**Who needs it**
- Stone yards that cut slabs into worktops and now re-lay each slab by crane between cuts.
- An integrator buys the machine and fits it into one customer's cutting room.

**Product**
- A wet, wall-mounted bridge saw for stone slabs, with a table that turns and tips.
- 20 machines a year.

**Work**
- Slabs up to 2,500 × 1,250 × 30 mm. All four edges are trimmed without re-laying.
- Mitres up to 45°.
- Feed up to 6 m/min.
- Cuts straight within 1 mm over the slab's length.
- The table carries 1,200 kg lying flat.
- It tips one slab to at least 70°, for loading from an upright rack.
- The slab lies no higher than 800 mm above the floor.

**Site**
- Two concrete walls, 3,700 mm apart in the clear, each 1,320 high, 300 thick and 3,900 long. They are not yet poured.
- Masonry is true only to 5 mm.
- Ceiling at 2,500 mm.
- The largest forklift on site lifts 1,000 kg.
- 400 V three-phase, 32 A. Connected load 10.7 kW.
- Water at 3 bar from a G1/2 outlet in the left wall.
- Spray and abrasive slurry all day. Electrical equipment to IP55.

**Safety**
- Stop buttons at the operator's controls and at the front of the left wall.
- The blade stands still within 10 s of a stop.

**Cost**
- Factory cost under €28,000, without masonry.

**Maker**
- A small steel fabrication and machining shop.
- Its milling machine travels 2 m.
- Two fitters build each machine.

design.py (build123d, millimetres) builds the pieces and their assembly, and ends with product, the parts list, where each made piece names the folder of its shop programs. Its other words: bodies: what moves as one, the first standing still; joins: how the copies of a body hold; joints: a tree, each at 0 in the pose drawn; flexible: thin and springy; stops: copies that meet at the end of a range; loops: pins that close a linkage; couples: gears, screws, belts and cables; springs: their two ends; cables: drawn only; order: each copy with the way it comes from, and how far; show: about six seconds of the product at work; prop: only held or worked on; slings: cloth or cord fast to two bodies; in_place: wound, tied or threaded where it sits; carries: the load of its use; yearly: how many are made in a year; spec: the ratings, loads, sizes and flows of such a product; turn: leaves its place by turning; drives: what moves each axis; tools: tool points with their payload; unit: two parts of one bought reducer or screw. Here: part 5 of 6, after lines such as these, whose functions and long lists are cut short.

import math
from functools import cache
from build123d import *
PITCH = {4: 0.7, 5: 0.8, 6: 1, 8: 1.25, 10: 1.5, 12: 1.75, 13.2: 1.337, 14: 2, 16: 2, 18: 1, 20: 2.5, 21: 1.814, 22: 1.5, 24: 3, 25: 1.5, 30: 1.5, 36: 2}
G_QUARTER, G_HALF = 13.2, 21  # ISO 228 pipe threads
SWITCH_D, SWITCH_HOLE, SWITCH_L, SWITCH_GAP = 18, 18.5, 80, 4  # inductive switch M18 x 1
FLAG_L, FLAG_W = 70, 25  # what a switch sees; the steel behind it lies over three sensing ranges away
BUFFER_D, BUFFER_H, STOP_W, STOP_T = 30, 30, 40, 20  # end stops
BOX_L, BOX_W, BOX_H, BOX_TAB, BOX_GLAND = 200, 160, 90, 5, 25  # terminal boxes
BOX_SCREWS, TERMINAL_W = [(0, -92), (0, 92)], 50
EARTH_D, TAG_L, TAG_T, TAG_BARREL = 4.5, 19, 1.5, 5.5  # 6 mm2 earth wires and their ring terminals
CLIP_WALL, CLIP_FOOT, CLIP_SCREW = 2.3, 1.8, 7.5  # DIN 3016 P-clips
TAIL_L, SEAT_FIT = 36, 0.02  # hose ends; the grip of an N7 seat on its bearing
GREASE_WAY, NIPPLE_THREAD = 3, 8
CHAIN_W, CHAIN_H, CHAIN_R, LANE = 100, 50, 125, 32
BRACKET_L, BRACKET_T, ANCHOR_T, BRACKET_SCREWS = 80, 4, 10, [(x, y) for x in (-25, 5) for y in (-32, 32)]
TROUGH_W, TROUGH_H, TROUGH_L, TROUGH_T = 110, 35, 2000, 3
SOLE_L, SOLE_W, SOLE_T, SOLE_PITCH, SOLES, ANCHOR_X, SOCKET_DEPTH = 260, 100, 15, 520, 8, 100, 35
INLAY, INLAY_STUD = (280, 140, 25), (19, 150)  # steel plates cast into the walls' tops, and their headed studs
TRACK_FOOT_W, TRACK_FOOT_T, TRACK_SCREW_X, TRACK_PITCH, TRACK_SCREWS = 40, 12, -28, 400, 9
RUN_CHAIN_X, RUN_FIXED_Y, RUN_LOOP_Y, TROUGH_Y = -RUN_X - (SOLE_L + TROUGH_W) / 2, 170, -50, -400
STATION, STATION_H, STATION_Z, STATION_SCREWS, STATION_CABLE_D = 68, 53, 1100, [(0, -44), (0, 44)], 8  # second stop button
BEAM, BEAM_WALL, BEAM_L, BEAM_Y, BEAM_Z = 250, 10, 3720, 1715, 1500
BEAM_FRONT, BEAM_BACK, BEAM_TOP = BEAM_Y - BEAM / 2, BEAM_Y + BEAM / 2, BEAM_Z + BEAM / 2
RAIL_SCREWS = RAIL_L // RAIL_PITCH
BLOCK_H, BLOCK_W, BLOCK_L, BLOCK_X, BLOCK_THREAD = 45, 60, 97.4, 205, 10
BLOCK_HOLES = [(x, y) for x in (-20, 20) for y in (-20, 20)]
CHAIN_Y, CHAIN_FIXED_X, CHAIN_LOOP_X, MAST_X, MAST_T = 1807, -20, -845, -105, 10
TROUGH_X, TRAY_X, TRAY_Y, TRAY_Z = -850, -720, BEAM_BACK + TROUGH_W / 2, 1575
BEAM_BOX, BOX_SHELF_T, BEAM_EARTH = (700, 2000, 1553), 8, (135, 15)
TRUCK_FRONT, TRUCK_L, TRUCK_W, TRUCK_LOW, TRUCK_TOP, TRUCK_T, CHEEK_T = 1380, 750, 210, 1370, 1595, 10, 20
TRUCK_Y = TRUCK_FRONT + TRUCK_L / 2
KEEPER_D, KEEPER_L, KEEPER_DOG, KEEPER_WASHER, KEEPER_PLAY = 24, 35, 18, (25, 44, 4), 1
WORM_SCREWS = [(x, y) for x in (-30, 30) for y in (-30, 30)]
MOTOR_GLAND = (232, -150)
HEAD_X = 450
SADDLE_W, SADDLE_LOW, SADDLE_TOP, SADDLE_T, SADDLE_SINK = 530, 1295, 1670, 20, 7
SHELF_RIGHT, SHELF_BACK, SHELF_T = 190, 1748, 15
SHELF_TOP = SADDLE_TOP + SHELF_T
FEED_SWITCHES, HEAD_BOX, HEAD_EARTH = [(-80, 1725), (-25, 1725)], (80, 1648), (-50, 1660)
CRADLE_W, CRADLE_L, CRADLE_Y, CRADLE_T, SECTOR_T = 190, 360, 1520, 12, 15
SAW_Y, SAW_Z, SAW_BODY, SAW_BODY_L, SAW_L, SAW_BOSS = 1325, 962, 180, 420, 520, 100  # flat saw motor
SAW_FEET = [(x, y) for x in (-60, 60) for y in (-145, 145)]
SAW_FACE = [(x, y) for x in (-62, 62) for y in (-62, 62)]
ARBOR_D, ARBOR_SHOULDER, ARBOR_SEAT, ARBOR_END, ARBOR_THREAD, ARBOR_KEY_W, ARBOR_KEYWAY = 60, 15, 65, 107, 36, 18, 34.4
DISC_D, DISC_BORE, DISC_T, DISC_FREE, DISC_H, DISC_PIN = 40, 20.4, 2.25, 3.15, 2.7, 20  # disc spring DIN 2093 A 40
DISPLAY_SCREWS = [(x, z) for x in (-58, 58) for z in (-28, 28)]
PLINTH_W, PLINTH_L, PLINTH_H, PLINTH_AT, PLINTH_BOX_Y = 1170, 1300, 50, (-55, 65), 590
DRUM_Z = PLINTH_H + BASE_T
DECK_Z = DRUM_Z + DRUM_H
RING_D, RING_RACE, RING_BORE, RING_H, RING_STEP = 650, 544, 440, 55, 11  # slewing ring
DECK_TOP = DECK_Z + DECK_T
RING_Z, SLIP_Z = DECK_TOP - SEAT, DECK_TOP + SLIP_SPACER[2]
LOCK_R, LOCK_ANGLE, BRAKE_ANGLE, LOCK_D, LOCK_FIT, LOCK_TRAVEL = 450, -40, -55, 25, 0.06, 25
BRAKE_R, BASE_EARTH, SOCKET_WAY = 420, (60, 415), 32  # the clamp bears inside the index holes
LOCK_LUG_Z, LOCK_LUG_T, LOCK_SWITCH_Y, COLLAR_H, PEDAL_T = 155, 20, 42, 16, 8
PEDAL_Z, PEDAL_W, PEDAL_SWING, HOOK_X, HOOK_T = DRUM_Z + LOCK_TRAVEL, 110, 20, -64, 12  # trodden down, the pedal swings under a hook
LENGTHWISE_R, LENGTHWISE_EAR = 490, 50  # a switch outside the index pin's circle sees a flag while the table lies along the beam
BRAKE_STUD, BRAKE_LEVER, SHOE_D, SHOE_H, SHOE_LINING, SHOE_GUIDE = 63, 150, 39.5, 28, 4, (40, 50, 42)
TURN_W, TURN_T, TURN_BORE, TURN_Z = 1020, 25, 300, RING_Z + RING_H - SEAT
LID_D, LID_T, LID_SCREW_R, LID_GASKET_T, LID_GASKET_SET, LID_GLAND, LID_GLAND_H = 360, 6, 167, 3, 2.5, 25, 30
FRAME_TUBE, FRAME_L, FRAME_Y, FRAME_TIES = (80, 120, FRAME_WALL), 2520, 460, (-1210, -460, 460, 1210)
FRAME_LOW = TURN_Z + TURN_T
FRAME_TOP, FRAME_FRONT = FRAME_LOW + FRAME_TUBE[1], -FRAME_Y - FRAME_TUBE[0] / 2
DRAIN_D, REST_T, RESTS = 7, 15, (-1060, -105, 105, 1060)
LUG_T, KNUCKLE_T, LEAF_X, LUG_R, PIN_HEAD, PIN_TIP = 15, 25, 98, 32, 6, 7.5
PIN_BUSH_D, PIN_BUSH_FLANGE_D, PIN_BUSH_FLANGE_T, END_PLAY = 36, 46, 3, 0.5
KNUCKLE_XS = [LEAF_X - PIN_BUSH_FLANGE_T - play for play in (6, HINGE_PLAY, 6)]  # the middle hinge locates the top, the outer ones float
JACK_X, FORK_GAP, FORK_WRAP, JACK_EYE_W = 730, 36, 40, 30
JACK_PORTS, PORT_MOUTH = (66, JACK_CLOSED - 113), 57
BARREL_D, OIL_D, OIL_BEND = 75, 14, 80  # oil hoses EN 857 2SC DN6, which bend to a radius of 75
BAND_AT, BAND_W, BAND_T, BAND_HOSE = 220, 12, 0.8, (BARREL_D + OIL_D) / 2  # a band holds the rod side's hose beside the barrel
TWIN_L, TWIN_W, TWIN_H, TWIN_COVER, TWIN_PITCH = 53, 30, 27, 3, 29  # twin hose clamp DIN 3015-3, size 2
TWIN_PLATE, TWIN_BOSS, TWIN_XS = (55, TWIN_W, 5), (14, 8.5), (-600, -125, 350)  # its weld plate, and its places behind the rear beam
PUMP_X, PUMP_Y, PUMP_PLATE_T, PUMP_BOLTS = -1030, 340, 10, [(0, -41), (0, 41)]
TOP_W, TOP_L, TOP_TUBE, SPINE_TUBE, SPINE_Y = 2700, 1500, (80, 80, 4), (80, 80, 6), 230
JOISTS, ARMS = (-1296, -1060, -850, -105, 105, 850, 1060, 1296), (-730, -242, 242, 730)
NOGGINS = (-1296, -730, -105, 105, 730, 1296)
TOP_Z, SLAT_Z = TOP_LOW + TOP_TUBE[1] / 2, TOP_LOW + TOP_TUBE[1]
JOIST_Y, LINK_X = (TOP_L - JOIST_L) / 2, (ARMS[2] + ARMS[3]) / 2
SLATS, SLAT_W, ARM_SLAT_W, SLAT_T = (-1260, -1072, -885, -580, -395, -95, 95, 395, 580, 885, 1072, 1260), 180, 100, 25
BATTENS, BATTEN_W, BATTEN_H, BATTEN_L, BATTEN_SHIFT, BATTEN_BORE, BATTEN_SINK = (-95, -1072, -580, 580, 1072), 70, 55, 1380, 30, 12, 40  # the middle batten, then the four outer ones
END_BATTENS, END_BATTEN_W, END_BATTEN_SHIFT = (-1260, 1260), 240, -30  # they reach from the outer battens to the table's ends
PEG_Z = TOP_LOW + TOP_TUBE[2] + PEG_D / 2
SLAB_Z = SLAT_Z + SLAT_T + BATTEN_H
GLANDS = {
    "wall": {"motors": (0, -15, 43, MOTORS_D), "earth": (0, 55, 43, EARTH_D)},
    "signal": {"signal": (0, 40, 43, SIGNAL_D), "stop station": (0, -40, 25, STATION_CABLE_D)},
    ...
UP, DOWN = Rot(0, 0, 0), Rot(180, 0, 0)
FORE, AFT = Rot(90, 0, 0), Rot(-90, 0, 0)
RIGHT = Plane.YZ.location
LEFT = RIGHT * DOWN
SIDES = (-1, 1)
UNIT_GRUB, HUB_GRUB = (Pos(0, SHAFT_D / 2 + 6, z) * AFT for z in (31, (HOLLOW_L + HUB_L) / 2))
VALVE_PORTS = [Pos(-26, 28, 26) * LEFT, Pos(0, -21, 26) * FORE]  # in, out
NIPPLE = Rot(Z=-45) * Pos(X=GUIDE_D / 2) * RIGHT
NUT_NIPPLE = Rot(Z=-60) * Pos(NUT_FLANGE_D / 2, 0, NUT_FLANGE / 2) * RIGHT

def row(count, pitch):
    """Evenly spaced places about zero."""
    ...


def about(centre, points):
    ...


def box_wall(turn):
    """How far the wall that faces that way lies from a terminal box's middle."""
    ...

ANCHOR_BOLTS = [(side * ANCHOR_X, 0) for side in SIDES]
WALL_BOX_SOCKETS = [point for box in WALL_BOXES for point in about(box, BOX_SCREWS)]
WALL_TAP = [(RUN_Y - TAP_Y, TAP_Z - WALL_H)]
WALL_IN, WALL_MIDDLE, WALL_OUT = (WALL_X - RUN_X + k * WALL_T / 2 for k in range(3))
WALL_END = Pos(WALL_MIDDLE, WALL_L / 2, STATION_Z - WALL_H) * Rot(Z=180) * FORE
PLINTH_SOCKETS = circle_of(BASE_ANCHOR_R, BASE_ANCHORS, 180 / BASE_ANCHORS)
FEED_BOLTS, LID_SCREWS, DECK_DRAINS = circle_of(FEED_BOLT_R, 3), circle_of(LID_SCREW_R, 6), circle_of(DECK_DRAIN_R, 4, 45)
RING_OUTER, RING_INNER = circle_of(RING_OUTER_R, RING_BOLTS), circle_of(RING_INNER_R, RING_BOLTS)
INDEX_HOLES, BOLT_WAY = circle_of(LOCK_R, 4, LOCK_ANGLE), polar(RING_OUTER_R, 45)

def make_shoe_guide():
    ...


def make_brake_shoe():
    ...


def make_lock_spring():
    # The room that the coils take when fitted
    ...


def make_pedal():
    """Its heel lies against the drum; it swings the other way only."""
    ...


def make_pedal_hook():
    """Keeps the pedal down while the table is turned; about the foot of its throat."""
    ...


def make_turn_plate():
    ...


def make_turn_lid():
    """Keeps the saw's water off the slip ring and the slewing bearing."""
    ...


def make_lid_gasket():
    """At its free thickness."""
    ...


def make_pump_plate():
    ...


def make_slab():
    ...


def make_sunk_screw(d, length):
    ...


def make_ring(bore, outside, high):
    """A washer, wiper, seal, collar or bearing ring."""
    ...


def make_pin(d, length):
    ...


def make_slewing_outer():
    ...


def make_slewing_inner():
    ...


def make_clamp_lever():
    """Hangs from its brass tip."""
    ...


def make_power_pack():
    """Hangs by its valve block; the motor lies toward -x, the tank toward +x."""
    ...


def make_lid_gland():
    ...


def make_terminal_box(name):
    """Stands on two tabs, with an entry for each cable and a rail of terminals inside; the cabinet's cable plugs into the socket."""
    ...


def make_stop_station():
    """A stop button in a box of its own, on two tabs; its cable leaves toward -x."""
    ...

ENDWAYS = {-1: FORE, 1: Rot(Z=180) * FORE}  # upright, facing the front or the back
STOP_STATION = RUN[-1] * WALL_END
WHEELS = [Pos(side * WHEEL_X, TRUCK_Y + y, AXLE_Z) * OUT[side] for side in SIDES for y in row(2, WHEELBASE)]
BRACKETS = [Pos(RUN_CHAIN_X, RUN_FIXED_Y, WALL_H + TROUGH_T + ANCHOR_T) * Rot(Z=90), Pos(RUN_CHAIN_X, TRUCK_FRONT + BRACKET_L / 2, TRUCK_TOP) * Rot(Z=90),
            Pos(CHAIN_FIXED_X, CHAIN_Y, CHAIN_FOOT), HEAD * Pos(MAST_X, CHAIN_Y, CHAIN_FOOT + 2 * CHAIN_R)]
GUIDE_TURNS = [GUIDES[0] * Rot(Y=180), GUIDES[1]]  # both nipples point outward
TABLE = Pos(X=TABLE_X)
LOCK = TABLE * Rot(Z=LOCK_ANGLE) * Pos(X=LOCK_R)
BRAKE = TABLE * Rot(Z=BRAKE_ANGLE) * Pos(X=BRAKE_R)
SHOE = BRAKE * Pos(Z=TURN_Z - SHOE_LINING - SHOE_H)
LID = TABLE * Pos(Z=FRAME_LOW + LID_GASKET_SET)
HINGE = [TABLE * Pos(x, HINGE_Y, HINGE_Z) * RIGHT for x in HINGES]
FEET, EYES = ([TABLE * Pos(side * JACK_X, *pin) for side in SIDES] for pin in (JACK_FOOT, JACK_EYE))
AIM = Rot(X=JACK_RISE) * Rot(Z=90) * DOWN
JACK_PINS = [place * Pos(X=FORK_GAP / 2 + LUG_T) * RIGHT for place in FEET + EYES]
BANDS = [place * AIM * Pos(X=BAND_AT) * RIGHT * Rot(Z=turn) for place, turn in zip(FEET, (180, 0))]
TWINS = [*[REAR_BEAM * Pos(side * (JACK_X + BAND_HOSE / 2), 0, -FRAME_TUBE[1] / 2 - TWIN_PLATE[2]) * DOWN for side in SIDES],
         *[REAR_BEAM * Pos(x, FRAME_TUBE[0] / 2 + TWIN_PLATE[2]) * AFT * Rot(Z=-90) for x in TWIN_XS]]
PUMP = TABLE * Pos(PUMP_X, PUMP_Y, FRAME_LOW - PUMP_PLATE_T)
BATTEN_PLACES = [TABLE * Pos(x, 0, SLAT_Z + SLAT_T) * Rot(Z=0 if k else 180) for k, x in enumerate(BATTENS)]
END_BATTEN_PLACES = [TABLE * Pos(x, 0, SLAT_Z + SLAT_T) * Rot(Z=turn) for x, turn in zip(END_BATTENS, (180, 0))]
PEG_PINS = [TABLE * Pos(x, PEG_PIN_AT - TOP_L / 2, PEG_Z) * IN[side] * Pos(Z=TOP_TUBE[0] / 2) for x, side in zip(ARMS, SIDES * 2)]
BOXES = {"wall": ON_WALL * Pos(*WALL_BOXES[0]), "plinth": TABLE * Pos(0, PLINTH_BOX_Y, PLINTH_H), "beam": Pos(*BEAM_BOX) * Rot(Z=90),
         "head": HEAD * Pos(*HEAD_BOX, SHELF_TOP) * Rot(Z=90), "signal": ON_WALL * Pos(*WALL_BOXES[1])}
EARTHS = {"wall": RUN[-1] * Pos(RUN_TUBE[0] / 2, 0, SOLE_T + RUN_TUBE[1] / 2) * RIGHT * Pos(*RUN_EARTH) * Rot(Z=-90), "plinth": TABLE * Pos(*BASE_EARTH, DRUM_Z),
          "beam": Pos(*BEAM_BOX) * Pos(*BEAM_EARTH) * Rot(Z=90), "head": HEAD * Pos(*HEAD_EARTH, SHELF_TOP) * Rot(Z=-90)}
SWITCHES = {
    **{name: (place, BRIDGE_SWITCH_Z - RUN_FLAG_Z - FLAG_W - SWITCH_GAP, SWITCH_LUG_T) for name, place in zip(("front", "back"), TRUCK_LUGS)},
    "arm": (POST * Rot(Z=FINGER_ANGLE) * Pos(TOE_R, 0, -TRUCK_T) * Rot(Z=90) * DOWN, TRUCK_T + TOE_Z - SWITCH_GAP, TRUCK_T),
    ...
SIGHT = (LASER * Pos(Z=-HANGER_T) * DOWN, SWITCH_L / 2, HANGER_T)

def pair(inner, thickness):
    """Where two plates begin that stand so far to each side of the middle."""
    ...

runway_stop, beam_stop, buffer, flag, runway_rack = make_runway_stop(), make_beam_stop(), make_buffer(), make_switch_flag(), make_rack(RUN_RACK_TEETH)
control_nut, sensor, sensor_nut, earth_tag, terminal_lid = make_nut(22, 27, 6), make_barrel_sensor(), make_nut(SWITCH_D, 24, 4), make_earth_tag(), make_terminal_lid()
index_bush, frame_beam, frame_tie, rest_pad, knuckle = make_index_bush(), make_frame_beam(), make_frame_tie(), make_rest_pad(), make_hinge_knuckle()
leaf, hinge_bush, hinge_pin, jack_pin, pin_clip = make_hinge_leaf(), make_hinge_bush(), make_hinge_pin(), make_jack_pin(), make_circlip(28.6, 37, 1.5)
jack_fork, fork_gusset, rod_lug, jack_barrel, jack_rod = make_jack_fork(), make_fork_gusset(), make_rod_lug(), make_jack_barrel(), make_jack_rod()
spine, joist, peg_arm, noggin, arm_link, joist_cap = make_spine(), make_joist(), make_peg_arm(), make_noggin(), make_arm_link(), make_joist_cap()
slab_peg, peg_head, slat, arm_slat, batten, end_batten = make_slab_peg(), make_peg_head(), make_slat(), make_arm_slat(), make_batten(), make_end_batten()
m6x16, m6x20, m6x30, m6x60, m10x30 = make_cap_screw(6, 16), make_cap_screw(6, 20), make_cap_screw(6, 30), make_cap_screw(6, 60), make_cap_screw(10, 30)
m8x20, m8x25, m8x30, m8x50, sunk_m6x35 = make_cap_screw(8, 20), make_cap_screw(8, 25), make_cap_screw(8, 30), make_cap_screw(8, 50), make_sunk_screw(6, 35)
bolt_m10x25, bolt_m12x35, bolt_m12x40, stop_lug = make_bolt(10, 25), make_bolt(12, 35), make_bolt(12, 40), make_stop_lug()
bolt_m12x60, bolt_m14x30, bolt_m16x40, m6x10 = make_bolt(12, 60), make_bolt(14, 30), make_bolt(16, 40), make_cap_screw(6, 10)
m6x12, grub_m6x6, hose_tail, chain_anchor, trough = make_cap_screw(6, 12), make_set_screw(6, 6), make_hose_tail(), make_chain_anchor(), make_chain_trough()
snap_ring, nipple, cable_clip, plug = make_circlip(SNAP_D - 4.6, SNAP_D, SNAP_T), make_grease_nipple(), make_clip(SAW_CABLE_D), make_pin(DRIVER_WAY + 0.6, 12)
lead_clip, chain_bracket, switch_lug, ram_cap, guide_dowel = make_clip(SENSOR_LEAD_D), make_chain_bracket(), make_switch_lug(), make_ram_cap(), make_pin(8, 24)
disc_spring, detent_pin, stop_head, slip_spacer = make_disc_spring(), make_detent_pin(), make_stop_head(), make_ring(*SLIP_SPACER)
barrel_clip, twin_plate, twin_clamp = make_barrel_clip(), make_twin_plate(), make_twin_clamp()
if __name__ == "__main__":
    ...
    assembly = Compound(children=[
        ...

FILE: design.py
        LOCK * Pos(Z=LOCK_LUG_Z + LOCK_LUG_T) * make_lock_spring(),  # Lock spring-1
        LOCK * Pos(Z=DECK_Z - COLLAR_H) * make_ring(LOCK_D - 0.06, 45, COLLAR_H),  # Clamp collar-1
        LOCK * Pos(Z=PEDAL_Z) * make_pedal(),  # Pedal-1
        LOCK * Pos(Z=PEDAL_Z) * DOWN * make_sunk_screw(8, 25),  # Pedal screw-1
        LOCK * Rot(Z=PEDAL_SWING) * Pos(HOOK_X - HOOK_T / 2, -PEDAL_W / 2, DRUM_Z) * RIGHT * make_pedal_hook(),  # Pedal hook-1
        BRAKE * Pos(Z=DECK_TOP) * make_shoe_guide(),  # Shoe guide-1
        SHOE * make_clamp_lever(),  # Clamp lever-1
        SHOE * make_brake_shoe(),  # Brake shoe-1
        SHOE * Pos(Z=SHOE_H) * make_pin(SHOE_D - 1, SHOE_LINING),  # Brake lining-1
        TABLE * Pos(Z=RING_Z) * make_slewing_outer(),  # Slewing outer ring-1
        TABLE * Pos(Z=RING_Z + RING_H) * make_slewing_inner(),  # Slewing inner ring-1
        *[TABLE * Pos(x, y, RING_Z + RING_H - RING_STEP) * bolt_m12x60 for x, y in RING_OUTER],  # Outer ring bolt
        *[TABLE * Pos(x, y, FRAME_LOW) * bolt_m12x40 for x, y in RING_INNER],  # Inner ring bolt

        TABLE * Pos(Z=TURN_Z) * make_turn_plate(),  # Turn plate-1
        *[TABLE * Pos(side * LENGTHWISE_R, 0, TURN_Z - FLAG_W) * Rot(Z=90) * flag for side in SIDES],  # Switch flag
        TABLE * Pos(Z=FRAME_LOW) * make_lid_gasket(),  # Lid gasket-1
        LID * make_turn_lid(),  # Turn lid-1
        *[LID * Pos(x, y, LID_T) * m6x20 for x, y in LID_SCREWS],  # Lid screw
        LID * Pos(Z=LID_T) * make_lid_gland(),  # Lid gland-1
        TABLE * Pos(*BOLT_WAY, FRAME_LOW) * DOWN * make_pin(SOCKET_WAY + 0.6, 20),  # Plate plug-1
        *[TABLE * Pos(x, y, TURN_Z) * index_bush for x, y in INDEX_HOLES],  # Index bush
        *[TABLE * Pos(0, side * FRAME_Y, FRAME_LOW + FRAME_TUBE[1] / 2) * frame_beam for side in SIDES],  # Frame beam
        *[TABLE * Pos(x, 0, FRAME_LOW + FRAME_TUBE[1] / 2) * Rot(Z=90) * frame_tie for x in FRAME_TIES],  # Frame tie
        *[TABLE * Pos(x, FRAME_Y, FRAME_TOP) * rest_pad for x in RESTS],  # Rest pad
        *[place * Pos(Z=x) * knuckle for place, outer in zip(HINGE, KNUCKLE_XS) for x in pair(outer - KNUCKLE_T, KNUCKLE_T)],  # Hinge knuckle
        *[place * end * Pos(Z=outer) * hinge_bush for end in (DOWN, UP) for place, outer in zip(HINGE, KNUCKLE_XS)],  # Hinge bush
        *[place * Pos(X=x) * RIGHT * jack_fork for place in FEET for x in pair(FORK_GAP / 2, LUG_T)],  # Jack fork
        *[TABLE * Pos(x * JACK_X, FRAME_FRONT + 20, FRAME_LOW) * ENDWAYS[-side] * Pos(FORK_GAP / 2 + LUG_T, 0, -5) * fork_gusset for x in SIDES for side in SIDES],  # Fork gusset
        *[place * AIM * jack_barrel for place in FEET],  # Jack barrel
        *[place * AIM * jack_rod for place in EYES],  # Jack rod
        *[place * jack_pin for place in JACK_PINS],  # Jack pin
        *[place * Pos(Z=PIN_HEAD) * nipple for place in JACK_PINS],  # Grease nipple
        *[place * Pos(X=-FORK_GAP / 2 - LUG_T - END_PLAY) * LEFT * pin_clip for place in FEET + EYES],  # Pin circlip
        PUMP * make_pump_plate(),  # Pump plate-1
        PUMP * make_power_pack(),  # Power pack-1
        *[PUMP * Pos(x, y, PUMP_PLATE_T) * bolt_m10x25 for x, y in PUMP_BOLTS],  # Pump bolt
        *[place * twin_plate for place in TWINS],  # Hose clamp plate
        *[place * twin_clamp for place in TWINS],  # Hose clamp
        *[place * Pos(Z=TWIN_H + TWIN_COVER) * m8x30 for place in TWINS],  # Hose clamp screw
        *[place * barrel_clip for place in BANDS],  # Barrel clip
        SWITCHES["down"][0] * DOWN * switch_lug,  # Switch lug-1

        *[TABLE * Pos(0, side * SPINE_Y, TOP_Z) * spine for side in SIDES],  # Spine
        *[TABLE * Pos(x, -JOIST_Y, TOP_Z) * Rot(Z=90) * joist for x in JOISTS],  # Joist
        *[TABLE * Pos(x, JOIST_Y, TOP_Z) * Rot(Z=90) * joist for x in JOISTS + ARMS],  # Joist
        *[TABLE * Pos(x, -JOIST_Y, TOP_Z) * Rot(Z=90) * peg_arm for x in ARMS],  # Peg arm
        *[TABLE * Pos(x, 0, TOP_Z) * Rot(Z=90) * noggin for x in NOGGINS],  # Noggin
        *[TABLE * Pos(side * LINK_X, end * (TOP_L - TOP_TUBE[0]) / 2, TOP_Z) * arm_link for end in SIDES for side in SIDES],  # Arm link
        *[TABLE * Pos(x, -TOP_L / 2, TOP_Z) * FORE * joist_cap for x in JOISTS[1:-1]],  # Joist cap
        *[place * Pos(Z=x) * leaf for place in HINGE for x in pair(LEAF_X, LUG_T)],  # Hinge leaf
        *[place * Pos(Z=LEAF_X + LUG_T) * hinge_pin for place in HINGE],  # Hinge pin
        *[place * end * Pos(Z=LEAF_X + LUG_T + over) * nipple for end, over in ((UP, PIN_HEAD), (DOWN, PIN_TIP)) for place in HINGE],  # Grease nipple
        *[place * Pos(Z=-LEAF_X - LUG_T - END_PLAY) * DOWN * pin_clip for place in HINGE],  # Pin circlip
        *[place * Pos(X=x) * RIGHT * rod_lug for place in EYES for x in pair(FORK_GAP / 2, LUG_T)],  # Rod lug
        *[TABLE * Pos(x, -TOP_L / 2, PEG_Z) * AFT * slab_peg for x in ARMS],  # Slab peg
        *[TABLE * Pos(x, -TOP_L / 2, PEG_Z) * FORE * peg_head for x in ARMS],  # Peg head
        *[place * detent_pin for place in PEG_PINS],  # Peg pin
        *[TABLE * Pos(x, 0, SLAT_Z) * slat for x in SLATS],  # Slat
        *[TABLE * Pos(x, 0, SLAT_Z) * arm_slat for x in ARMS],  # Arm slat
        *[TABLE * Pos(x, side * SPINE_Y, SLAT_Z + SLAT_T) * sunk_m6x35 for x in SLATS + ARMS if x not in BATTENS + END_BATTENS for side in SIDES],  # Slat screw
        *[place * end_batten for place in END_BATTEN_PLACES],  # End batten
        *[place * batten for place in BATTEN_PLACES],  # Batten
        *[place * Pos(0, side * SPINE_Y, BATTEN_H - BATTEN_SINK) * m6x60 for place in BATTEN_PLACES + END_BATTEN_PLACES for side in SIDES],  # Batten screw
        TABLE * Pos(Z=SLAB_Z) * make_slab(),  # Slab-1

        BOXES["wall"] * make_terminal_box("wall"),  # Wall box-1
        BOXES["plinth"] * make_terminal_box("plinth"),  # Plinth box-1
        BOXES["beam"] * make_terminal_box("beam"),  # Beam box-1
        BOXES["head"] * make_terminal_box("head"),  # Head box-1
        BOXES["signal"] * make_terminal_box("signal"),  # Signal box-1
        *[place * terminal_lid for place in BOXES.values()],  # Terminal lid
        *[place * Pos(x, y, BOX_TAB) * m6x12 for place in BOXES.values() for x, y in BOX_SCREWS],  # Box screw
        *[place * earth_tag for place in EARTHS.values()],  # Earth tag
        *[place * Pos(Z=TAG_T) * m6x10 for place in EARTHS.values()],  # Earth screw
        *[place * Pos(Z=-reach) * sensor for place, reach, plate in SWITCHES.values()],  # Proximity switch
        *[place * face * sensor_nut for place, reach, plate in [*SWITCHES.values(), SIGHT] for face in (UP, Pos(Z=-plate) * DOWN)],  # Sensor nut
        STOP_STATION * make_stop_station(),  # Stop station-1
        STOP_STATION * Pos(Z=STATION_H) * stop_head,  # Stop station head-1
        *[STOP_STATION * Pos(x, y, BOX_TAB) * m6x12 for x, y in STATION_SCREWS],  # Box screw
    ])


# The product

BLUE, RED, GREEN, NAVY, SLATE = "#1478dc paint", "#b5202c paint", "#3c4a38 paint", "#1b2478 paint", "#44484a paint"
BROWN, CREAM, STRAW, PALE, ZINC = "#6c5f55 paint", "#dedacb paint", "#dcd6a0 paint", "#c3b8a3 paint", "zinc steel"
S235, S355, C45, ALLOY = "mild steel S235", "structural steel S355", "steel C45", "alloy steel 42CrMo4"
STAINLESS, BRONZE, ALUMINIUM = "stainless steel 304", "phosphor bronze", "aluminium 5052-H32"
X, Y, Z, LESS_X, LESS_Y, LESS_Z = [1, 0, 0], [0, 1, 0], [0, 0, 1], [-1, 0, 0], [0, -1, 0], [0, 0, -1]
WHEEL_NAMES = ["left front wheel", "left rear wheel", "right front wheel", "right rear wheel"]
BOX_BODIES = {"wall": "site", "plinth": "site", "beam": "bridge", "head": "carriage", "signal": "site"}
BARRELS = ["left barrel", "right barrel"]
WHEEL_COPIES = ["Vee wheel-1", "Vee wheel-2", "Flat wheel-1", "Flat wheel-2"]


def made(material, finish, *names):
    return {name: {"folder": name.lower().replace(" ", "_"), "material": material, "finish": finish} for name in names}


def standard(size, *names, finish="stainless steel"):
    return {name: {"bought": size, "finish": finish} for name in names}


def bought(what, material, finish, grams, *threads):
    return {"bought": what, "material": material, "finish": finish, "grams": grams, "threads": [t for group in threads for t in group]}


def at(place, x=0.0, y=0.0, z=0.0):
    return [round(v, 3) for v in (place * Pos(x, y, z)).position]


def way(place, x=0.0, y=0.0, z=0.0):
    return [round(v, 5) for v in (place * Pos(x, y, z)).position - place.position]


def thread(d, points, depth, face=UP, male=False):
    return [{"male": male, "d": d, "pitch": PITCH[d], "from": at(face, *p), "to": at(face, *p, -depth)} for p in points]


def stud(d, depth, face=UP):
    return thread(d, [(0, 0)], depth, face, True)


def copies(name, first, last=None):
    """Copies 1 to first, or first to last."""
    return [f"{name}-{k}" for k in (range(first, last + 1) if last else range(1, first + 1))]


def one(*names):
    return [f"{name}-1" for name in names]


def joined(how, base, *others):
    return [[base, other, how] for other in others]


def paired(how, firsts, seconds):
    return [[a, b, how] for a, b in zip(firsts, seconds)]


def put(source, *steps, travel=300):
    """Steps that all come from one side; a step is a copy, a group or a list of copies."""
    return [{"put": [step] if isinstance(step, str) else step, "from": source, "travel": travel} for step in steps]


def group(name, *runs):
    return [{"group": name, "steps": [step for run in runs for step in run]}]


def joint(name, kind, on, moves, point, axis, span=None, **more):
    return {"name": name, "type": kind, "on": on, "moves": moves, "at": point, "axis": axis, **({"range": list(span)} if span else {}), **more}


def stop(name, end, *between):
    return {"joint": name, "at": end, "between": list(between)}


def bring(step, *moves):
    """One step with its whole way, from its place outward."""
    return [{"put": [step] if isinstance(step, str) else step, "path": list(moves)}]


def switch_copies(*names):
    """Each switch with its rear and its front nut."""
    return [c for k, name in enumerate(SWITCHES, 1) if name in names for c in (f"Proximity switch-{k}", *copies("Sensor nut", 2 * k - 1, 2 * k))]


def switch_steps(name, aside):
    """A switch goes in from behind with its rear nut, and the front nut follows."""
    place, reach, plate = SWITCHES[name]
    return [step for copy, z in zip(switch_copies(name), (reach + 5, SWITCH_L - reach + 2, plate - reach - 2)) for step in bring(copy, way(place, z=z), aside)]


def cable(d, finish, *stretches):
    return {"d": d, "finish": finish, "through": [point for stretch in stretches for point in stretch]}


def lay(body, *points, on=UP):
    """A stretch of cable on one body: each point is a place and a heading."""
    return [[body, at(on, *point), way(on, *Vector(*heading).normalized())] for point, heading in points]


def gland(box, name, leaving=True):
    """From the terminals of a box to the mouth of an entry, or back; from a long wall the cable curves round to them."""
    turn, u, z, d = GLANDS[box][name]
    wall, offset = box_wall(turn), abs(u) - TERMINAL_W / 2
    points = [((TERMINAL_W / 2, u, z), X)]
    if turn % 180:
        r = max(offset, 3.5 * d)
        angle, side = math.acos(1 - offset / r), math.copysign(1, u)
        points = [((wall - 5 - r * math.sin(angle), side * TERMINAL_W / 2, z), (math.cos(angle), side * math.sin(angle), 0)), ((wall - 5, u, z), X)]
    points.append(((wall + BOX_GLAND, u, z), X))
    if not leaving:
        points = [(point, [-v for v in heading]) for point, heading in reversed(points)]
    return lay(BOX_BODIES[box], *points, on=BOXES[box] * Rot(Z=turn))


def earth_wire(box, *points, on=UP):
    """From a box's earth rail to the frame that carries the box."""
    body = BOX_BODIES[box]
    return cable(EARTH_D, "#8fb030 plastic", gland(box, "earth"), lay(body, *points, on=on), lay(body, ((TAG_L, 0, TAG_BARREL / 2), LESS_X), on=EARTHS[box]))


def clipped(body, place, d, heading):
    return lay(body, ((0, 0, d / 2 + CLIP_WALL), heading), on=place)


def hose_end(body, place, heading):
    return lay(body, ((0, 0, TAIL_L), heading), on=place)


def head_loop(x):
    """The slack that follows the lift, from behind the carriage over the crown yoke."""
    return [*lay("carriage", ((x, 1930, 1850), Z)), *lay("slide", ((x, 1470, 1985), (1, -6, 0)))]


def motor_gland(body, place, stand):
    return lay(body, ((*MOTOR_GLAND, stand), LESS_X), on=place)


def switch_tail(body, switch):
    return lay(body, ((0, 0, SWITCH_L - switch[1]), LESS_Z), on=switch[0])


def chain_loop(ends, bodies, loop, lane):
    """One lane of an energy chain: through the fixed bracket, round the loop that lies so far from it, and out through the moving bracket."""
    low, high = CHAIN_H / 2, CHAIN_H / 2 + ends[1].position.Z - ends[0].position.Z
    bend = [((loop, lane, low), LESS_X), ((loop - (high - low) / 2, lane, (low + high) / 2), Z), ((loop, lane, high), X)]
    return [*lay(bodies[0], ((BRACKET_L / 2, lane, low), LESS_X), *bend, on=ends[0]), *lay(bodies[1], ((BRACKET_L / 2, lane, low), X), on=ends[1])]


def runway_chain(lane, d, end):
    """Into the trough, through the chain, over the left truck, and along the tray behind the beam to that place."""
    x, r, z = RUN_CHAIN_X - lane, 180 + lane, TRUCK_TOP + d / 2 + 1
    return [*lay("site", ((x, TROUGH_Y + TROUGH_L / 2, BRACKETS[0].position.Z + CHAIN_H / 2), LESS_Y)), *chain_loop(BRACKETS[:2], ("site", "bridge"), RUN_LOOP_Y - RUN_FIXED_Y, lane),
            *lay("bridge", ((x, TRUCK_Y, z), Y), ((x + r, TRUCK_Y + r, z), X), ((-BEAM_L / 2, TRUCK_Y + r - 3, z), (12, -1, 0))),
            *lay("bridge", *[((u, TRAY_Y + lane, TRAY_Z + TROUGH_T + d / 2 + 1), X) for u in (TRAY_X - TROUGH_L / 2 + 20, end)])]


def tray_lead(name, z):
    """From the beam box to the left end of the tray, along its front wall."""
    u, high, d = GLANDS["beam"][name][1:]
    y = BEAM_BACK + TROUGH_T + d
    return [*gland("beam", name), *lay("bridge", ((BEAM_BOX[0] + u - 27, y, BEAM_BOX[2] + high), LESS_X), *[((TRAY_X + x, y, z), LESS_X) for x in row(2, -TROUGH_L)])]


def beam_chain(lane):
    return chain_loop(BRACKETS[2:], ("bridge", "carriage"), CHAIN_LOOP_X - CHAIN_FIXED_X, lane)

def under_shelf(name):
    """From the head box round the shelf's right edge."""
    x, y = HEAD_X + SHELF_RIGHT, HEAD_BOX[1] + GLANDS["head"][name][1]
    return [*gland("head", name), *lay("carriage", ((x + 18, y, SHELF_TOP), LESS_Z), ((x - 5, y, SADDLE_TOP - 8), LESS_X))]


def jack_port(k, port):
    """Into a port; the rod side's hose comes up along the barrel."""
    bend = [((JACK_PORTS[port] - OIL_BEND, 0, PORT_MOUTH + OIL_BEND), X)] if port else []
    return lay(BARRELS[k], *bend, ((JACK_PORTS[port], 0, PORT_MOUTH), LESS_Z), on=FEET[k] * AIM)


def clamped(lane, *places):
    return [point for place in places for point in lay("turning frame", *[((lane * TWIN_PITCH / 2, y, TWIN_H / 2), Y) for y in row(2, TWIN_W)], on=place)]


def jack_loop(k, port):
    """From the clamp behind a jack to the barrel's foot, where the hose bends in the plane of the swing, and on to its port."""
    x = SIDES[k] * (JACK_X + port * BAND_HOSE)
    if port:
        loop = [*lay("turning frame", ((x, 205, 240), (0, -5, -4)), on=TABLE), *lay(BARRELS[k], ((x, -70, 120), LESS_Y), ((x, -208, 230), Z), on=TABLE),
                *lay(BARRELS[k], *[((BAND_HOSE, 0, z), Z) for z in row(2, BAND_W)], on=BANDS[k])]
    else:
        loop = [*lay("turning frame", ((x, 205, 270), (0, -3, -2)), on=TABLE), *lay(BARRELS[k], ((x, -115, 125), LESS_Y), on=TABLE)]
    return [*clamped(SIDES[k] * SIDES[port], TWINS[k]), *loop, *jack_port(k, port)]


def runway_steps(k, side, track):
    both = (2 * k - 1, 2 * k)
    chain = [*put(X, copies("Switch flag", 2)), *put(LESS_X, "Chain trough-1"), *put(Z, "Chain anchor-1")]
    return group(f"runway {k}", put(Z, f"Runway-{k}", f"Rack strip-{k}", copies("Runway ledge", *both), copies("Runway stop", *both), copies("Runway end", *both)),
                 put(LESS_Z, copies("Sole plate", SOLES * k - SOLES + 1, SOLES * k)), chain if side < 0 else [],
                 put(Y, f"Buffer-{2 * k - 1}", travel=25), put(LESS_Y, f"Buffer-{2 * k}", travel=25),
                 put(Z, f"Runway rack-{k}", track, copies("Track screw", TRACK_SCREWS * (k - 1) + 1, TRACK_SCREWS * k)), put([side, 0, 0], copies("Rack screw", 12 * k - 11, 12 * k)))


def wheel_steps(k):
    outward = way(WHEELS[k - 1], z=1)
    return group(f"wheel {k}", put(outward, WHEEL_COPIES[k - 1], [f"Wheel bearing outer ring-{k}", f"Wheel bearing inner ring-{k}"], f"Wheel circlip-{k}", f"Axle spacer-{k}"))


def truck_steps(k, side, *top):
    both = (2 * k - 1, 2 * k)
    return [*wheel_steps(both[0]), *wheel_steps(both[1]),
            *group(f"truck {k}", put(Z, f"Inner cheek-{k}", copies("Truck end", *both), f"Outer cheek-{k}", *top), put(LESS_Z, *[f"@wheel {n}" for n in both]),
                   put([-side, 0, 0], copies("Wheel axle", *both)), put([side, 0, 0], copies("Axle washer", *both), copies("Axle nut", *both)))]


def guide_steps(k):
    ends = [put(source, f"Column bush-{n}", f"Wiper-{n}", f"Guide circlip-{n}") for source, n in ((Z, k), (LESS_Z, k + 2))]
    return group(f"guide {k}", put(Z, f"Column guide-{k}"), *ends, put(way(GUIDE_TURNS[k - 1] * NIPPLE, z=1), f"Grease nipple-{k}"))


def runway_welds(k):
    pairs = [c for name in ("Runway ledge", "Runway stop", "Runway end") for c in copies(name, 2 * k - 1, 2 * k)]
    return joined("weld", f"Runway-{k}", f"Rack strip-{k}", *pairs, *copies("Sole plate", SOLES * k - SOLES + 1, SOLES * k))


def truck_welds(k, top):
    return [weld for cheek in (f"Inner cheek-{k}", f"Outer cheek-{k}") for weld in joined("weld", cheek, top, *copies("Truck end", 2 * k - 1, 2 * k))]


RAIL_SET = "profile rail and carriage 30, standard, 3520 long, 38.7 kN, double wipers"
BRIDGE_MOTOR = "worm gear motor size 50, 60 to 1, hollow shaft 25, IEC 80 brake motor 0.55 kW 400 V 1.5 A with encoder"
FEED_MOTOR = "worm gear motor size 50, 30 to 1, hollow shaft 25, IEC 80 motor 0.75 kW 400 V 1.9 A with encoder"
LIFT_MOTOR = "worm gear motor size 50, 15 to 1, hollow shaft 25 with encoder, IEC 80 brake motor 0.75 kW 400 V 1.9 A"
SAW_MOTOR = "flat saw motor 7.5 kW 400 V 15 A 1450 rpm, IP65, arbor 60 with M36x2 left-hand thread"
LEAD_SET = "lead screw Tr30x6, whirled from 40 mm stainless bar, with machined end, bronze flange nut, safety nut and wipers, self-locking"
JACK = "hydraulic cylinder 63/35 x 400, eye ends for 30 mm pins, 180 bar"
SLEWING = "four-point slewing ring bearing 650 x 440 x 55, sealed"
UNIT = "two-bolt flange ball bearing unit UCFL205 with triple-lip seals"
WHEEL_BALLS, TAPER_ROLLERS = "double-row ball bearing 3205-2RS C3, 25 x 52 x 20.6", "taper roller bearing 32006, 30 x 55 x 17"
FEED_BALLS = "deep-groove ball bearing 6206-2RS, 30 x 62 x 16"
STOP = "emergency stop button 22 mm with yellow disc, IP65, 2 NC"
STOP_BOX = "emergency stop button in a yellow box 68 x 68, IP66, 2 NC"
MASONRY = "concrete wall 3900 x 300 x 1320 with eight cast-in steel plates, tiled"
TERMINALS = "terminal box 200 x 160 x 90, IP66, fitted to order with glands, entry frames or socket, earth rail and multi-level terminals 690 V"
CONDUIT, LEAD_BLACK, WATER, OIL = "#77736a plastic", "black rubber", "#8a877c plastic", "black rubber"

product = {
    "name": "Bridge saw for stone slabs",
    "yearly": 20,
    "pieces": {
        **made(S235, SLATE, "Runway", "Runway ledge", "Sole plate", "Runway end", "Runway stop", "Rack strip", "Switch flag", "Mitre flag", "Chain trough", "Chain anchor",
               "Sector", "Cradle side", "Cradle plate", "Chain mast"),
        **made(S235, BLUE, "Inner cheek", "Outer cheek", "Truck end", "Left truck top", "Right truck top", "Beam", "Beam end", "Rail pad", "Beam stop", "Shaft lug",
               "Box shelf", "Torque tube", "Post socket", "Arm gusset"),
        "Truck lug": {"folder": "switch_lug", "material": S235, "finish": BLUE},
        **made(S355, BLUE, "Arm post", "Stop finger", "Stop lug"),
        **made(S235, "#8d8a80 paint", "Bellows hanger"),
        **made(S355, "#a9cdf0 paint", "Pendant arm"),
        **made(S235, RED, "Saddle", "Shelf", "Feed plate", "Striker", "Ram", "Ram cap", "Foot yoke", "Lifting eye"),
        **made(S355, RED, "Nut shelf", "Crown yoke"),
        **made(S235, CREAM, "Column guide", "Pendant sleeve", "Joist cap", "Slab peg", "Peg head"),
        **made(S235, "#58b0ea paint", "Pendant case", "Pendant top", "Pendant floor", "Pendant rim"),
        **made("foam", "black rubber", "Panel gasket"),  # closed-cell EPDM
        **made(S235, NAVY, "Pendant panel"),
        **made(S235, GREEN, "Base ring", "Drum", "Pedestal deck", "Lock lug", "Pedal hook", "Shoe guide"),
        **made(S235, BROWN, "Turn plate", "Turn lid", "Frame beam", "Frame tie", "Rest pad", "Hinge knuckle", "Jack fork", "Fork gusset", "Pump plate", "Switch lug",
               "Spine", "Joist", "Peg arm", "Noggin", "Hinge leaf", "Rod lug"),
        **made(S235, STRAW, "Arm link"),
        **made(S235, ZINC, "Axle spacer", "Pedal", "Depth stop", "Brake shoe"),
        **made(C45, ZINC, "Wheel axle", "Middle stub", "End stub", "Feed shaft"),
        **made(C45, "blackened steel", "Thrust housing"),
        **made(ALLOY, "blackened steel", "Pinion", "Vee wheel", "Flat wheel"),
        **made(ALLOY, ZINC, "Index pin", "Index bush", "Hinge pin", "Jack pin"),
        **made("hardened shaft steel", "chrome", "Column"),
        **made(STAINLESS, "stainless steel", "Curtain bar", "Bellows flange", "End washer", "Inner flange", "Outer flange", "Lock spring", "Tilt shim", "Flap strip"),
        **made(BRONZE, "bronze", "Column bush", "Post bush", "Hinge bush"),
        **made(ALUMINIUM, PALE, "Guard back", "Guard band", "Guard cover", "Flap pad"),
        **made(ALUMINIUM, "white paint", "Rating strip"),
        **made("aluminium 6061-T6", PALE, "Guard post", "Flap arm", "Manifold"),
        **made("rubber EPDM", "#7c7a70 rubber", "Curtain"),
        **made("rubber EPDM", "black rubber", "Lid gasket"),
        **made("rubber EPDM", "#d6d6bc rubber", "Splash flap"),
        **made("pine", "#7a6a5c paint", "Slat", "Arm slat"),
        **made("pine", "pine", "Batten", "End batten"),
        # Walls and plinth are a builder's work on foundations under the floor, and the water pipe lies in the left wall
        "Wall": bought(MASONRY, "concrete", "#c4c0b4 paint", 3680000, thread(6, STATION_SCREWS, 20, WALL_END),
                       thread(6, WALL_BOX_SOCKETS, 20, Pos(X=WALL_OUT) * RIGHT), thread(G_HALF, WALL_TAP, 20, Pos(X=WALL_OUT) * RIGHT)),
        "Wall inlay": bought(MASONRY, "steel", ZINC, 9000, thread(16, ANCHOR_BOLTS, INLAY[2])),
        "Plinth": bought("concrete plinth 1170 x 1300 x 50 with resin-set sockets, drilled from the base ring", "concrete", "#a8a494 paint", 182000,
                         thread(16, PLINTH_SOCKETS, SOCKET_DEPTH), thread(6, about((0, PLINTH_BOX_Y), BOX_SCREWS), 20)),
        "Slab": {**bought("granite slab 2860 x 1440 x 40", "granite", "#d9dadb paint", 444000), "prop": True},
        "Vee track": bought("hardened 90 degree vee guide rail with foot, 3400 long", "steel", "ground steel", 22600),
        "Flat track": bought("hardened flat guide rail with foot, 3400 long", "steel", "ground steel", 24900),
        "Runway rack": bought("gear rack module 2, 24 x 24 x 3016, hardened, with fixing holes", "steel", "blackened steel", 12300),
        "Beam rack": bought("gear rack module 2, 24 x 24 x 3519, hardened, with fixing holes", "steel", "blackened steel", 14300),
        "Profile rail": bought(RAIL_SET, "bearing steel", "ground steel", 15700),
        "Rail block": bought(RAIL_SET, "bearing steel", "ground steel", 880, thread(8, BLOCK_HOLES, BLOCK_THREAD, Pos(Z=BLOCK_H))),
        "Buffer": bought("rubber stop buffer 30 x 30 with M8 stud", "steel and polyurethane", "black", 40, stud(8, STOP_T)),
        "Front bellows": bought("pleated way cover 200 x 105, 60 folds, coated fabric, with carriers and end frames", "fabric", "#8f8c80 plastic", 2900),
        "Rear bellows": {"bought": "pleated way cover 200 x 105, 60 folds, coated fabric, with carriers and end frames, folded up", "material": "fabric", "finish": "#8f8c80 plastic"},
        "Beam bellows": bought("pleated way cover 384 x 210, 44 folds, coated fabric, with carriers and end frames", "fabric", "#1a1a18 plastic", 5800),
        "Chain bracket": bought("end bracket with strain relief, of an energy chain 100 x 50, R125", "pa6", CONDUIT, 130),
        "Keeper screw": bought("dog-point hexagon screw DIN 561 M24 x 35, 8.8", "steel", ZINC, 210, stud(KEEPER_D, KEEPER_L - 12)),
        "Anchor washer": bought("clamping washer DIN 6340 17 x 45 x 6", "stainless steel", "stainless steel", 64),
        "Feed bearing outer ring": bought(FEED_BALLS, "bearing steel", "ground steel", 130),
        "Feed bearing inner ring": bought(FEED_BALLS, "bearing steel", "ground steel", 70),
        "Wheel bearing outer ring": bought(WHEEL_BALLS, "bearing steel", "ground steel", 120),
        "Wheel bearing inner ring": bought(WHEEL_BALLS, "bearing steel", "ground steel", 60),
        "Wheel circlip": {**bought("bore circlip DIN 472 52 x 2", "spring steel", "blackened steel", 8), "flexible": True},
        "Guide circlip": {**bought("bore snap ring SB 70 x 1.5", "spring steel", "blackened steel", 6), "flexible": True},
        "Grease nipple": bought("straight cone-headed grease nipple M6", "steel", ZINC, 3, stud(6, 5.5)),
        "Pin circlip": {**bought("shaft circlip DIN 471 30 x 1.5", "spring steel", "blackened steel", 3), "flexible": True},
        "Bearing unit": bought(UNIT, "cast iron", BLUE, 535),
        "Bearing unit ring": bought(UNIT, "bearing steel", "ground steel", 86, thread(6, [(0, 0)], 4.4, UNIT_GRUB * Pos(Z=-1.6))),
        "Cross pin": bought("coiled spring pin ISO 8748 8 x 36", "spring steel", "blackened steel", 10),
        "Key": bought("round-ended feather key 8 x 7 x 32", "steel", "steel", 13),
        "Bridge gearmotor": bought(BRIDGE_MOTOR, "aluminium", BLUE, 16000, thread(8, WORM_SCREWS, 15, DOWN)),
        "Bridge gearmotor output": bought(BRIDGE_MOTOR, "steel", "steel", 600, thread(6, [(0, 0)], 7.5, HUB_GRUB * Pos(Z=1.5))),
        "Feed gearmotor": bought(FEED_MOTOR, "aluminium", RED, 12800, thread(8, WORM_SCREWS, 15, DOWN)),
        "Feed gearmotor output": bought(FEED_MOTOR, "steel", "steel", 600, thread(6, [(0, 0)], 7.5, HUB_GRUB * Pos(Z=1.5))),
        "Lift gearmotor": bought(LIFT_MOTOR, "aluminium", "#8e1c28 paint", 16000, thread(8, WORM_SCREWS, 15, DOWN)),
        "Lift gearmotor output": bought(LIFT_MOTOR, "steel", "steel", 600, thread(6, [(0, 0)], 7.5, HUB_GRUB * Pos(Z=1.5))),
        "Lead screw": bought(LEAD_SET, "stainless steel", "stainless steel", 2700, stud(30, 13, Pos(Z=12))),
        "Lead nut": bought(LEAD_SET, "bronze", "bronze", 500, thread(6, [(0, 0)], NIPPLE_THREAD, NUT_NIPPLE)),
        "Thrust bearing outer ring": bought(TAPER_ROLLERS, "bearing steel", "ground steel", 55),
        "Thrust bearing inner ring": bought(TAPER_ROLLERS, "bearing steel", "ground steel", 115),
        "Bearing lock nut": bought("self-locking bearing nut KM6, M30x1.5", "steel", "steel", 43, thread(30, [(0, 0)], 7, DOWN)),
        "Shaft seal": bought("radial shaft seal 40 x 55 x 7", "steel and NBR", "black", 14),
        "Wiper": bought("metal-cased rod wiper 60 x 70 x 7", "steel and NBR", "black", 20),
        "Pivot screw": bought("shoulder screw ISO 7379 16 x 16, M12", "stainless steel", "stainless steel", 78, stud(12, SECTOR_T + 3)),
        "Clamp washer": bought("clamping washer DIN 6340 13 x 35 x 5", "stainless steel", "stainless steel", 33),
        "Saw motor": bought(SAW_MOTOR, "aluminium", SLATE, 48000, thread(8, SAW_FACE, 20), thread(12, [(x, y + CRADLE_Y - SAW_Y) for x, y in SAW_FEET], 26, Pos(Y=SAW_BODY / 2) * AFT)),
        "Saw motor shaft": bought(SAW_MOTOR, "steel", "steel", 17000, stud(ARBOR_THREAD, ARBOR_END - ARBOR_SEAT, Pos(Z=ARBOR_END))),
        "Blade nut": bought("collar nut M36x2, left-hand", "stainless steel", "stainless steel", 580, thread(ARBOR_THREAD, [(0, 0)], ARBOR_THREAD, DOWN)),
        "Blade": bought("diamond saw blade 400 x 3.6 x 60, 28 segments", "steel", "steel", 2500),
        "Water valve": bought("water solenoid valve G1/2, 24 V DC 8 W, with pressure switch and foot", "brass", "#e6e2d6 plastic", 650, *[thread(G_HALF, [(0, 0)], 16, port) for port in VALVE_PORTS]),
        "Hose tail": bought("crimped hose end G1/2 with O-ring, for 13 mm hose", "stainless steel", "stainless steel", 85, stud(G_HALF, 12)),
        "Front nozzle": bought("jointed coolant hose G1/4, 280 long, with nozzle", "acetal", "#e8e0cc plastic", 50, stud(G_QUARTER, 10, DOWN)),
        "Rear nozzle": bought("jointed coolant hose G1/4, 170 long, with nozzle", "acetal", "#e8e0cc plastic", 32, stud(G_QUARTER, 10, DOWN)),
        "Friction spring": bought(f"disc spring DIN 2093 A 40, 20.4 x 40 x 2.25, {DISC_FREE} free, 4480 N at {DISC_H}", "spring steel", ZINC, 16),
        "Friction washer": bought("clutch lining ring 30.5 x 46 x 2, friction 0.4", "bakelite", "#4a4038 plastic", 3),
        "Brake lining": bought("brake lining disc 38.5 x 4, friction 0.3 wet", "bakelite", "#4a4038 plastic", 8),
        "Peg pin": bought("detent pin 12 x 80 with sprung ball and pull ring", "stainless steel", "stainless steel", 100),
        "Display": bought("operator display 4 inch with 16 inputs and field bus, 24 V DC 6 W, IP65", "ABS", "#9a9c94 plastic", 300, thread(4, DISPLAY_SCREWS, 10)),
        "Stop button": bought(STOP, "pa6", "#f0b428 plastic", 42, stud(22, 18)),
        "Stop button head": bought(STOP, "pa6", "#e0482a plastic", 14),
        "Stop station": bought(STOP_BOX, "PC", "#f0b428 plastic", 180),
        "Stop station head": bought(STOP_BOX, "pa6", "#e0482a plastic", 14),
        "Feed knob": bought("panel potentiometer 22 mm, 10 kohm, IP65, with knob", "pa6", "#e6e2d6 plastic", 40, stud(22, 18)),
        "Push button": bought("flush push button 22 mm, IP65, 1 NO, 24 V", "pa6", "#70748c plastic", 35, stud(22, 18)),
        "Control nut": bought("fixing nut M22x1.5", "pa6", "grey plastic", 4, thread(22, [(0, 0)], 6, DOWN)),
        "Grommet": bought("rubber grommet 25 for 10 mm wall", "rubber", "black", 6),
        "Lid gland": bought("cable gland M25x1.5 with O-ring, IP68", "brass", "nickel-plated", 75, stud(LID_GLAND, 10)),
        "Arm grommet": bought("rubber sealing bush for 1 inch pipe and 12 mm cable", "rubber", "black", 12),
        "Cheek plug": bought("rubber plug for a 15 mm hole", "rubber", "black", 3),
        "Plate plug": bought("rubber plug for a 32 mm hole", "rubber", "black", 20),
        "Cable clip": bought("rubber-lined steel clip DIN 3016 for 18 mm, M5", "steel", ZINC, 9),
        "Lead clip": bought("rubber-lined steel clip DIN 3016 for 5 mm, M5", "steel", ZINC, 4),
        "Hose clip": bought("rubber-lined steel clip DIN 3016 for 20 mm, M5", "steel", ZINC, 10),
        "Barrel clip": {**bought("worm-drive band clip DIN 3017, 80 to 100 x 12", "stainless steel", "stainless steel", 35), "flexible": True},
        "Hose clamp": bought("twin clamp body DIN 3015-3, size 2, for 2 x 14 mm, with cover plate", "PP", "black", 55),
        "Hose clamp plate": bought("weld plate DIN 3015-3, size 2, M8", S235, BROWN, 70, thread(8, [(0, 0)], TWIN_BOSS[1] + TWIN_PLATE[2], Pos(Z=TWIN_BOSS[1]))),
        "Earth tag": bought("bare ring terminal 6 mm2, M6", "copper, tinned", "tin", 3),
        "Clamp collar": bought("slit clamp collar 25 x 45 x 16 with its screw", "stainless steel", "stainless steel", 130),
        "Clamp lever": bought("adjustable clamping lever M16 x 63, 150 long, with brass tip", "steel", "#8d8a80 paint", 480, stud(16, BRAKE_STUD - 4, Pos(Z=-4))),
        "Slewing outer ring": bought(SLEWING, "bearing steel", "blackened steel", 31000),
        "Slewing inner ring": bought(SLEWING, "bearing steel", "blackened steel", 26000, thread(12, RING_INNER, 30)),
        "Jack barrel": bought(JACK, "steel", SLATE, 8200),
        "Jack rod": bought(JACK, "steel, hard chromed", "chrome", 5700),
        "Power pack": bought("hydraulic power pack 1.1 kW 400 V, 4 l/min at 120 bar, relief valve set to 60 bar, 4 l tank, 24 V valve with load-holding valves", "aluminium", SLATE, 19000, thread(10, PUMP_BOLTS, 20)),
        **{f"{name.title()} box": bought(TERMINALS, "polyester", "#8d8f8c plastic", 1500) for name in BOXES},
        "Terminal lid": bought(TERMINALS, "polyester", "#8d8f8c plastic", 400),
        "Slip ring": bought("flanged capsule slip ring, 12 ways, 440 V 10 A, IP65", "aluminium", "aluminium", 420),
        "Proximity switch": bought("inductive proximity switch M18x1, 8 mm, flush, PNP, 24 V, with M12 plug", "brass", "nickel-plated", 70, stud(SWITCH_D, SWITCH_L - 5, DOWN)),
        "Line laser": bought("red line laser module M18x1, 120 degree fan, 24 V 1 W, IP67", "brass", "nickel-plated", 70, stud(SWITCH_D, SWITCH_L - 5, DOWN)),
        "Sensor nut": bought("thin nut M18x1", "brass", "nickel-plated", 8, thread(SWITCH_D, [(0, 0)], 4, DOWN)),
        "Panel spacer": bought("spacer ring 5.3 x 8 x 2", "stainless steel", "stainless steel", 0.4),
        "Slip ring spacer": bought("spacer sleeve 6.4 x 12 x 15", "stainless steel", "stainless steel", 10),
        "Sleeve seal": {"bought": "ORING 33x2.5", "material": "rubber NBR", "finish": "black rubber"},
        # A medium thread-locker goes on every screw of the bridge, the head and the slewing ring, but for clamp bolts and earth screws
        **standard("ISO4017 M20x120", "Depth bolt"),
        **standard("ISO4017 M16x45", "Anchor bolt"),
        **standard("ISO4017 M16x40", "Column bolt"),
        **standard("ISO4017 M14x30", "Bearing unit bolt"),
        **standard("ISO4017 M12x60 10.9", "Outer ring bolt", finish=ZINC),
        **standard("ISO4017 M12x40 10.9", "Inner ring bolt", "Yoke bolt", finish=ZINC),
        **standard("ISO4017 M12x40", "Beam bolt"),
        **standard("ISO4017 M12x35", "Motor bolt", "Clamp bolt", "Feed plate bolt"),
        **standard("ISO4017 M10x25", "Pump bolt"),
        **standard("ISO4762 M10x30", "Guide screw"),
        **standard("ISO4762 M8x50", "Lift drive screw"),
        **standard("ISO4762 M8x30", "Bridge drive screw", "Hose clamp screw"),
        **standard("ISO4762 M8x25", "Rail screw"),
        **standard("ISO4762 M8x20", "Track screw", "Block screw", "End screw", "Guard screw", "Socket screw"),
        **standard("ISO4762 M6x60", "Batten screw"),
        **standard("ISO4762 M6x30", "Rack screw", "Lead nut screw", "Slip ring screw"),
        **standard("ISO4762 M6x20", "Lid screw"),
        **standard("ISO4762 M6x16", "Valve screw"),
        **standard("ISO4762 M6x12", "Box screw"),
        **standard("ISO4762 M6x10", "Earth screw"),
        **standard("ISO7380 M6x16", "Curtain screw", "Flange screw", "Cover screw"),
        **standard("ISO7380 M5x12", "Flap screw"),
        **standard("ISO7380 M5x10", "Panel screw"),
        **standard("ISO7380 M5x8", "Clip screw", "Bellows screw"),
        **standard("ISO7380 M4x10", "Display screw"),
        **standard("ISO7380 M4x8", "Strip screw"),
        **standard("ISO10642 M8x30", "Feed drive screw"),
        **standard("ISO10642 M8x25", "Pedal screw"),
        **standard("ISO10642 M6x35", "Slat screw"),
        **standard("ISO10642 M6x12", "Bracket screw"),
        **standard("ISO4026 M8x8", "Sleeve set screw"),
        **standard("ISO4026 M6x8", "Pinion set screw"),
        **standard("ISO4026 M6x6", "Hub set screw"),
        **standard("ISO7040 M20", "Axle nut"),
        **standard("ISO4035 M20", "Depth lock nut"),
        **standard("ISO7089 M24", "Keeper washer"),
        **standard("ISO7089 M20", "Axle washer"),
        **standard("ISO7089 M12", "Feed plate washer"),
        **standard("ISO2338 10x40", "Beam dowel", "Yoke dowel"),
        **standard("ISO2338 8x24", "Guide dowel"),
    },
    "bodies": {
        "site": copies("Wall", 2),
        "bridge": [*one("Beam", "Left truck top", "Right truck top", "Beam rack", "Bellows hanger", "Beam bellows", "Curtain", "Curtain bar", "Line laser", "Box shelf", "Shaft lug",
                        "Bridge gearmotor", "Post socket", "Post bush"), *copies("Chain trough", 2, 3), "Chain anchor-2", *copies("Chain bracket", 2, 3), *copies("Bracket screw", 5, 12),
                   *[c for name in ("Inner cheek", "Outer cheek", "Beam end", "Rail pad", "Profile rail", "Beam stop", "Front bellows", "Rear bellows", "Truck lug") for c in copies(name, 2)],
                   *[c for name in ("Truck end", "Wheel bearing inner ring", "Wheel axle", "Axle spacer", "Axle washer", "Axle nut", "Keeper screw", "Keeper washer", "Beam dowel",
                                    "Curtain screw", "Bridge drive screw", "Socket screw") for c in copies(name, 4)],
                   *copies("Beam bolt", 12), *copies("Rail screw", 2 * RAIL_SCREWS), *copies("Rack screw", 25, 38), *copies("Buffer", 5, 6), *copies("Switch flag", 3, 4),
                   *copies("Bearing unit", 3), *copies("Bearing unit bolt", 6), "Beam box-1", "Terminal lid-3", *copies("Box screw", 5, 6), *switch_copies("front", "back", "arm"),
                   *copies("Bellows screw", 12), *copies("Sensor nut", 25, 26), *copies("Stop lug", 2), *copies("Cheek plug", 8), "Earth tag-3", "Earth screw-3"],
        **{name: [wheel_copy, f"Wheel bearing outer ring-{k}", f"Wheel circlip-{k}"] for k, (name, wheel_copy) in enumerate(zip(WHEEL_NAMES, WHEEL_COPIES), 1)},
        "cross shaft": [*one("Middle stub", "Bridge gearmotor output"), *[c for name in ("Torque tube", "End stub", "Pinion", "Pinion set screw") for c in copies(name, 2)],
                        *copies("Cross pin", 4), *copies("Key", 3), *copies("Bearing unit ring", 3), *copies("Hub set screw", 4)],
        "carriage": [*one("Saddle", "Shelf", "Chain mast", "Nut shelf", "Feed gearmotor", "Feed plate", "Feed bearing outer ring", "Water valve", "Lead nut"),
                     *[c for name in ("Striker", "Bellows flange", "Valve screw", "Column guide") for c in copies(name, 2)], *copies("Feed plate bolt", 3), *copies("Feed plate washer", 3),
                     *[c for name in ("Rail block", "Feed drive screw", "Column bush", "Wiper", "Guide circlip", "Guide dowel", "Lead nut screw") for c in copies(name, 4)],
                     *copies("Block screw", 16), *copies("Flange screw", 6), *copies("Guide screw", 8), "Head box-1", "Terminal lid-4", *copies("Box screw", 7, 8),
                     "Chain anchor-3", "Chain bracket-4", *copies("Bracket screw", 13, 16), *copies("Bellows screw", 21, 24), *copies("Grease nipple", 7),
                     *switch_copies("left", "right", "top", "mitre", "depth"), *copies("Hose tail", 3, 4), "Earth tag-4", "Earth screw-4", *copies("Lead clip", 3, 4), *copies("Clip screw", 6, 7)],
        "feed pinion": [*one("Feed shaft", "Feed gearmotor output", "Feed bearing inner ring", "End washer", "End screw"), "Pinion-3", "Pinion set screw-3", "Hub set screw-5", *copies("Key", 4, 5)],
        "slide": [*one("Ram", "Foot yoke", "Crown yoke", "Lifting eye", "Rating strip", "Thrust housing", "Shaft seal", "Lift gearmotor", "Mitre flag", "Depth bolt", "Depth lock nut", "Depth stop"),
                  *[c for name in ("Ram cap", "Column", "Column bolt", "Strip screw", "Thrust bearing outer ring", "Sector", "Cable clip", "Lead clip", "Clip screw") for c in copies(name, 2)],
                  "Switch flag-5", *copies("Yoke bolt", 8), *copies("Yoke dowel", 4), *copies("Lift drive screw", 4), *switch_copies("square"), *copies("Clip screw", 4, 5)],
        "lift screw": [*one("Lead screw", "Bearing lock nut", "Lift gearmotor output"), *copies("Thrust bearing inner ring", 2), "Key-6", "Hub set screw-6"],
        "cradle": [*one("Cradle plate", "Saw motor", "Guard back", "Guard band", "Guard cover", "Flap pad", "Flap arm", "Splash flap", "Flap strip", "Manifold", "Hose tail", "Hose clip",
                        "Front nozzle", "Rear nozzle"), "Clip screw-3",
                   *[c for name in ("Cradle side", "Tilt shim", "Pivot screw", "Clamp washer", "Clamp bolt", "Flap screw") for c in copies(name, 2)],
                   *copies("Motor bolt", 4), *copies("Guard screw", 4), *copies("Guard post", 6), *copies("Cover screw", 6)],
        "spindle": one("Saw motor shaft", "Inner flange", "Blade", "Outer flange", "Blade nut"),
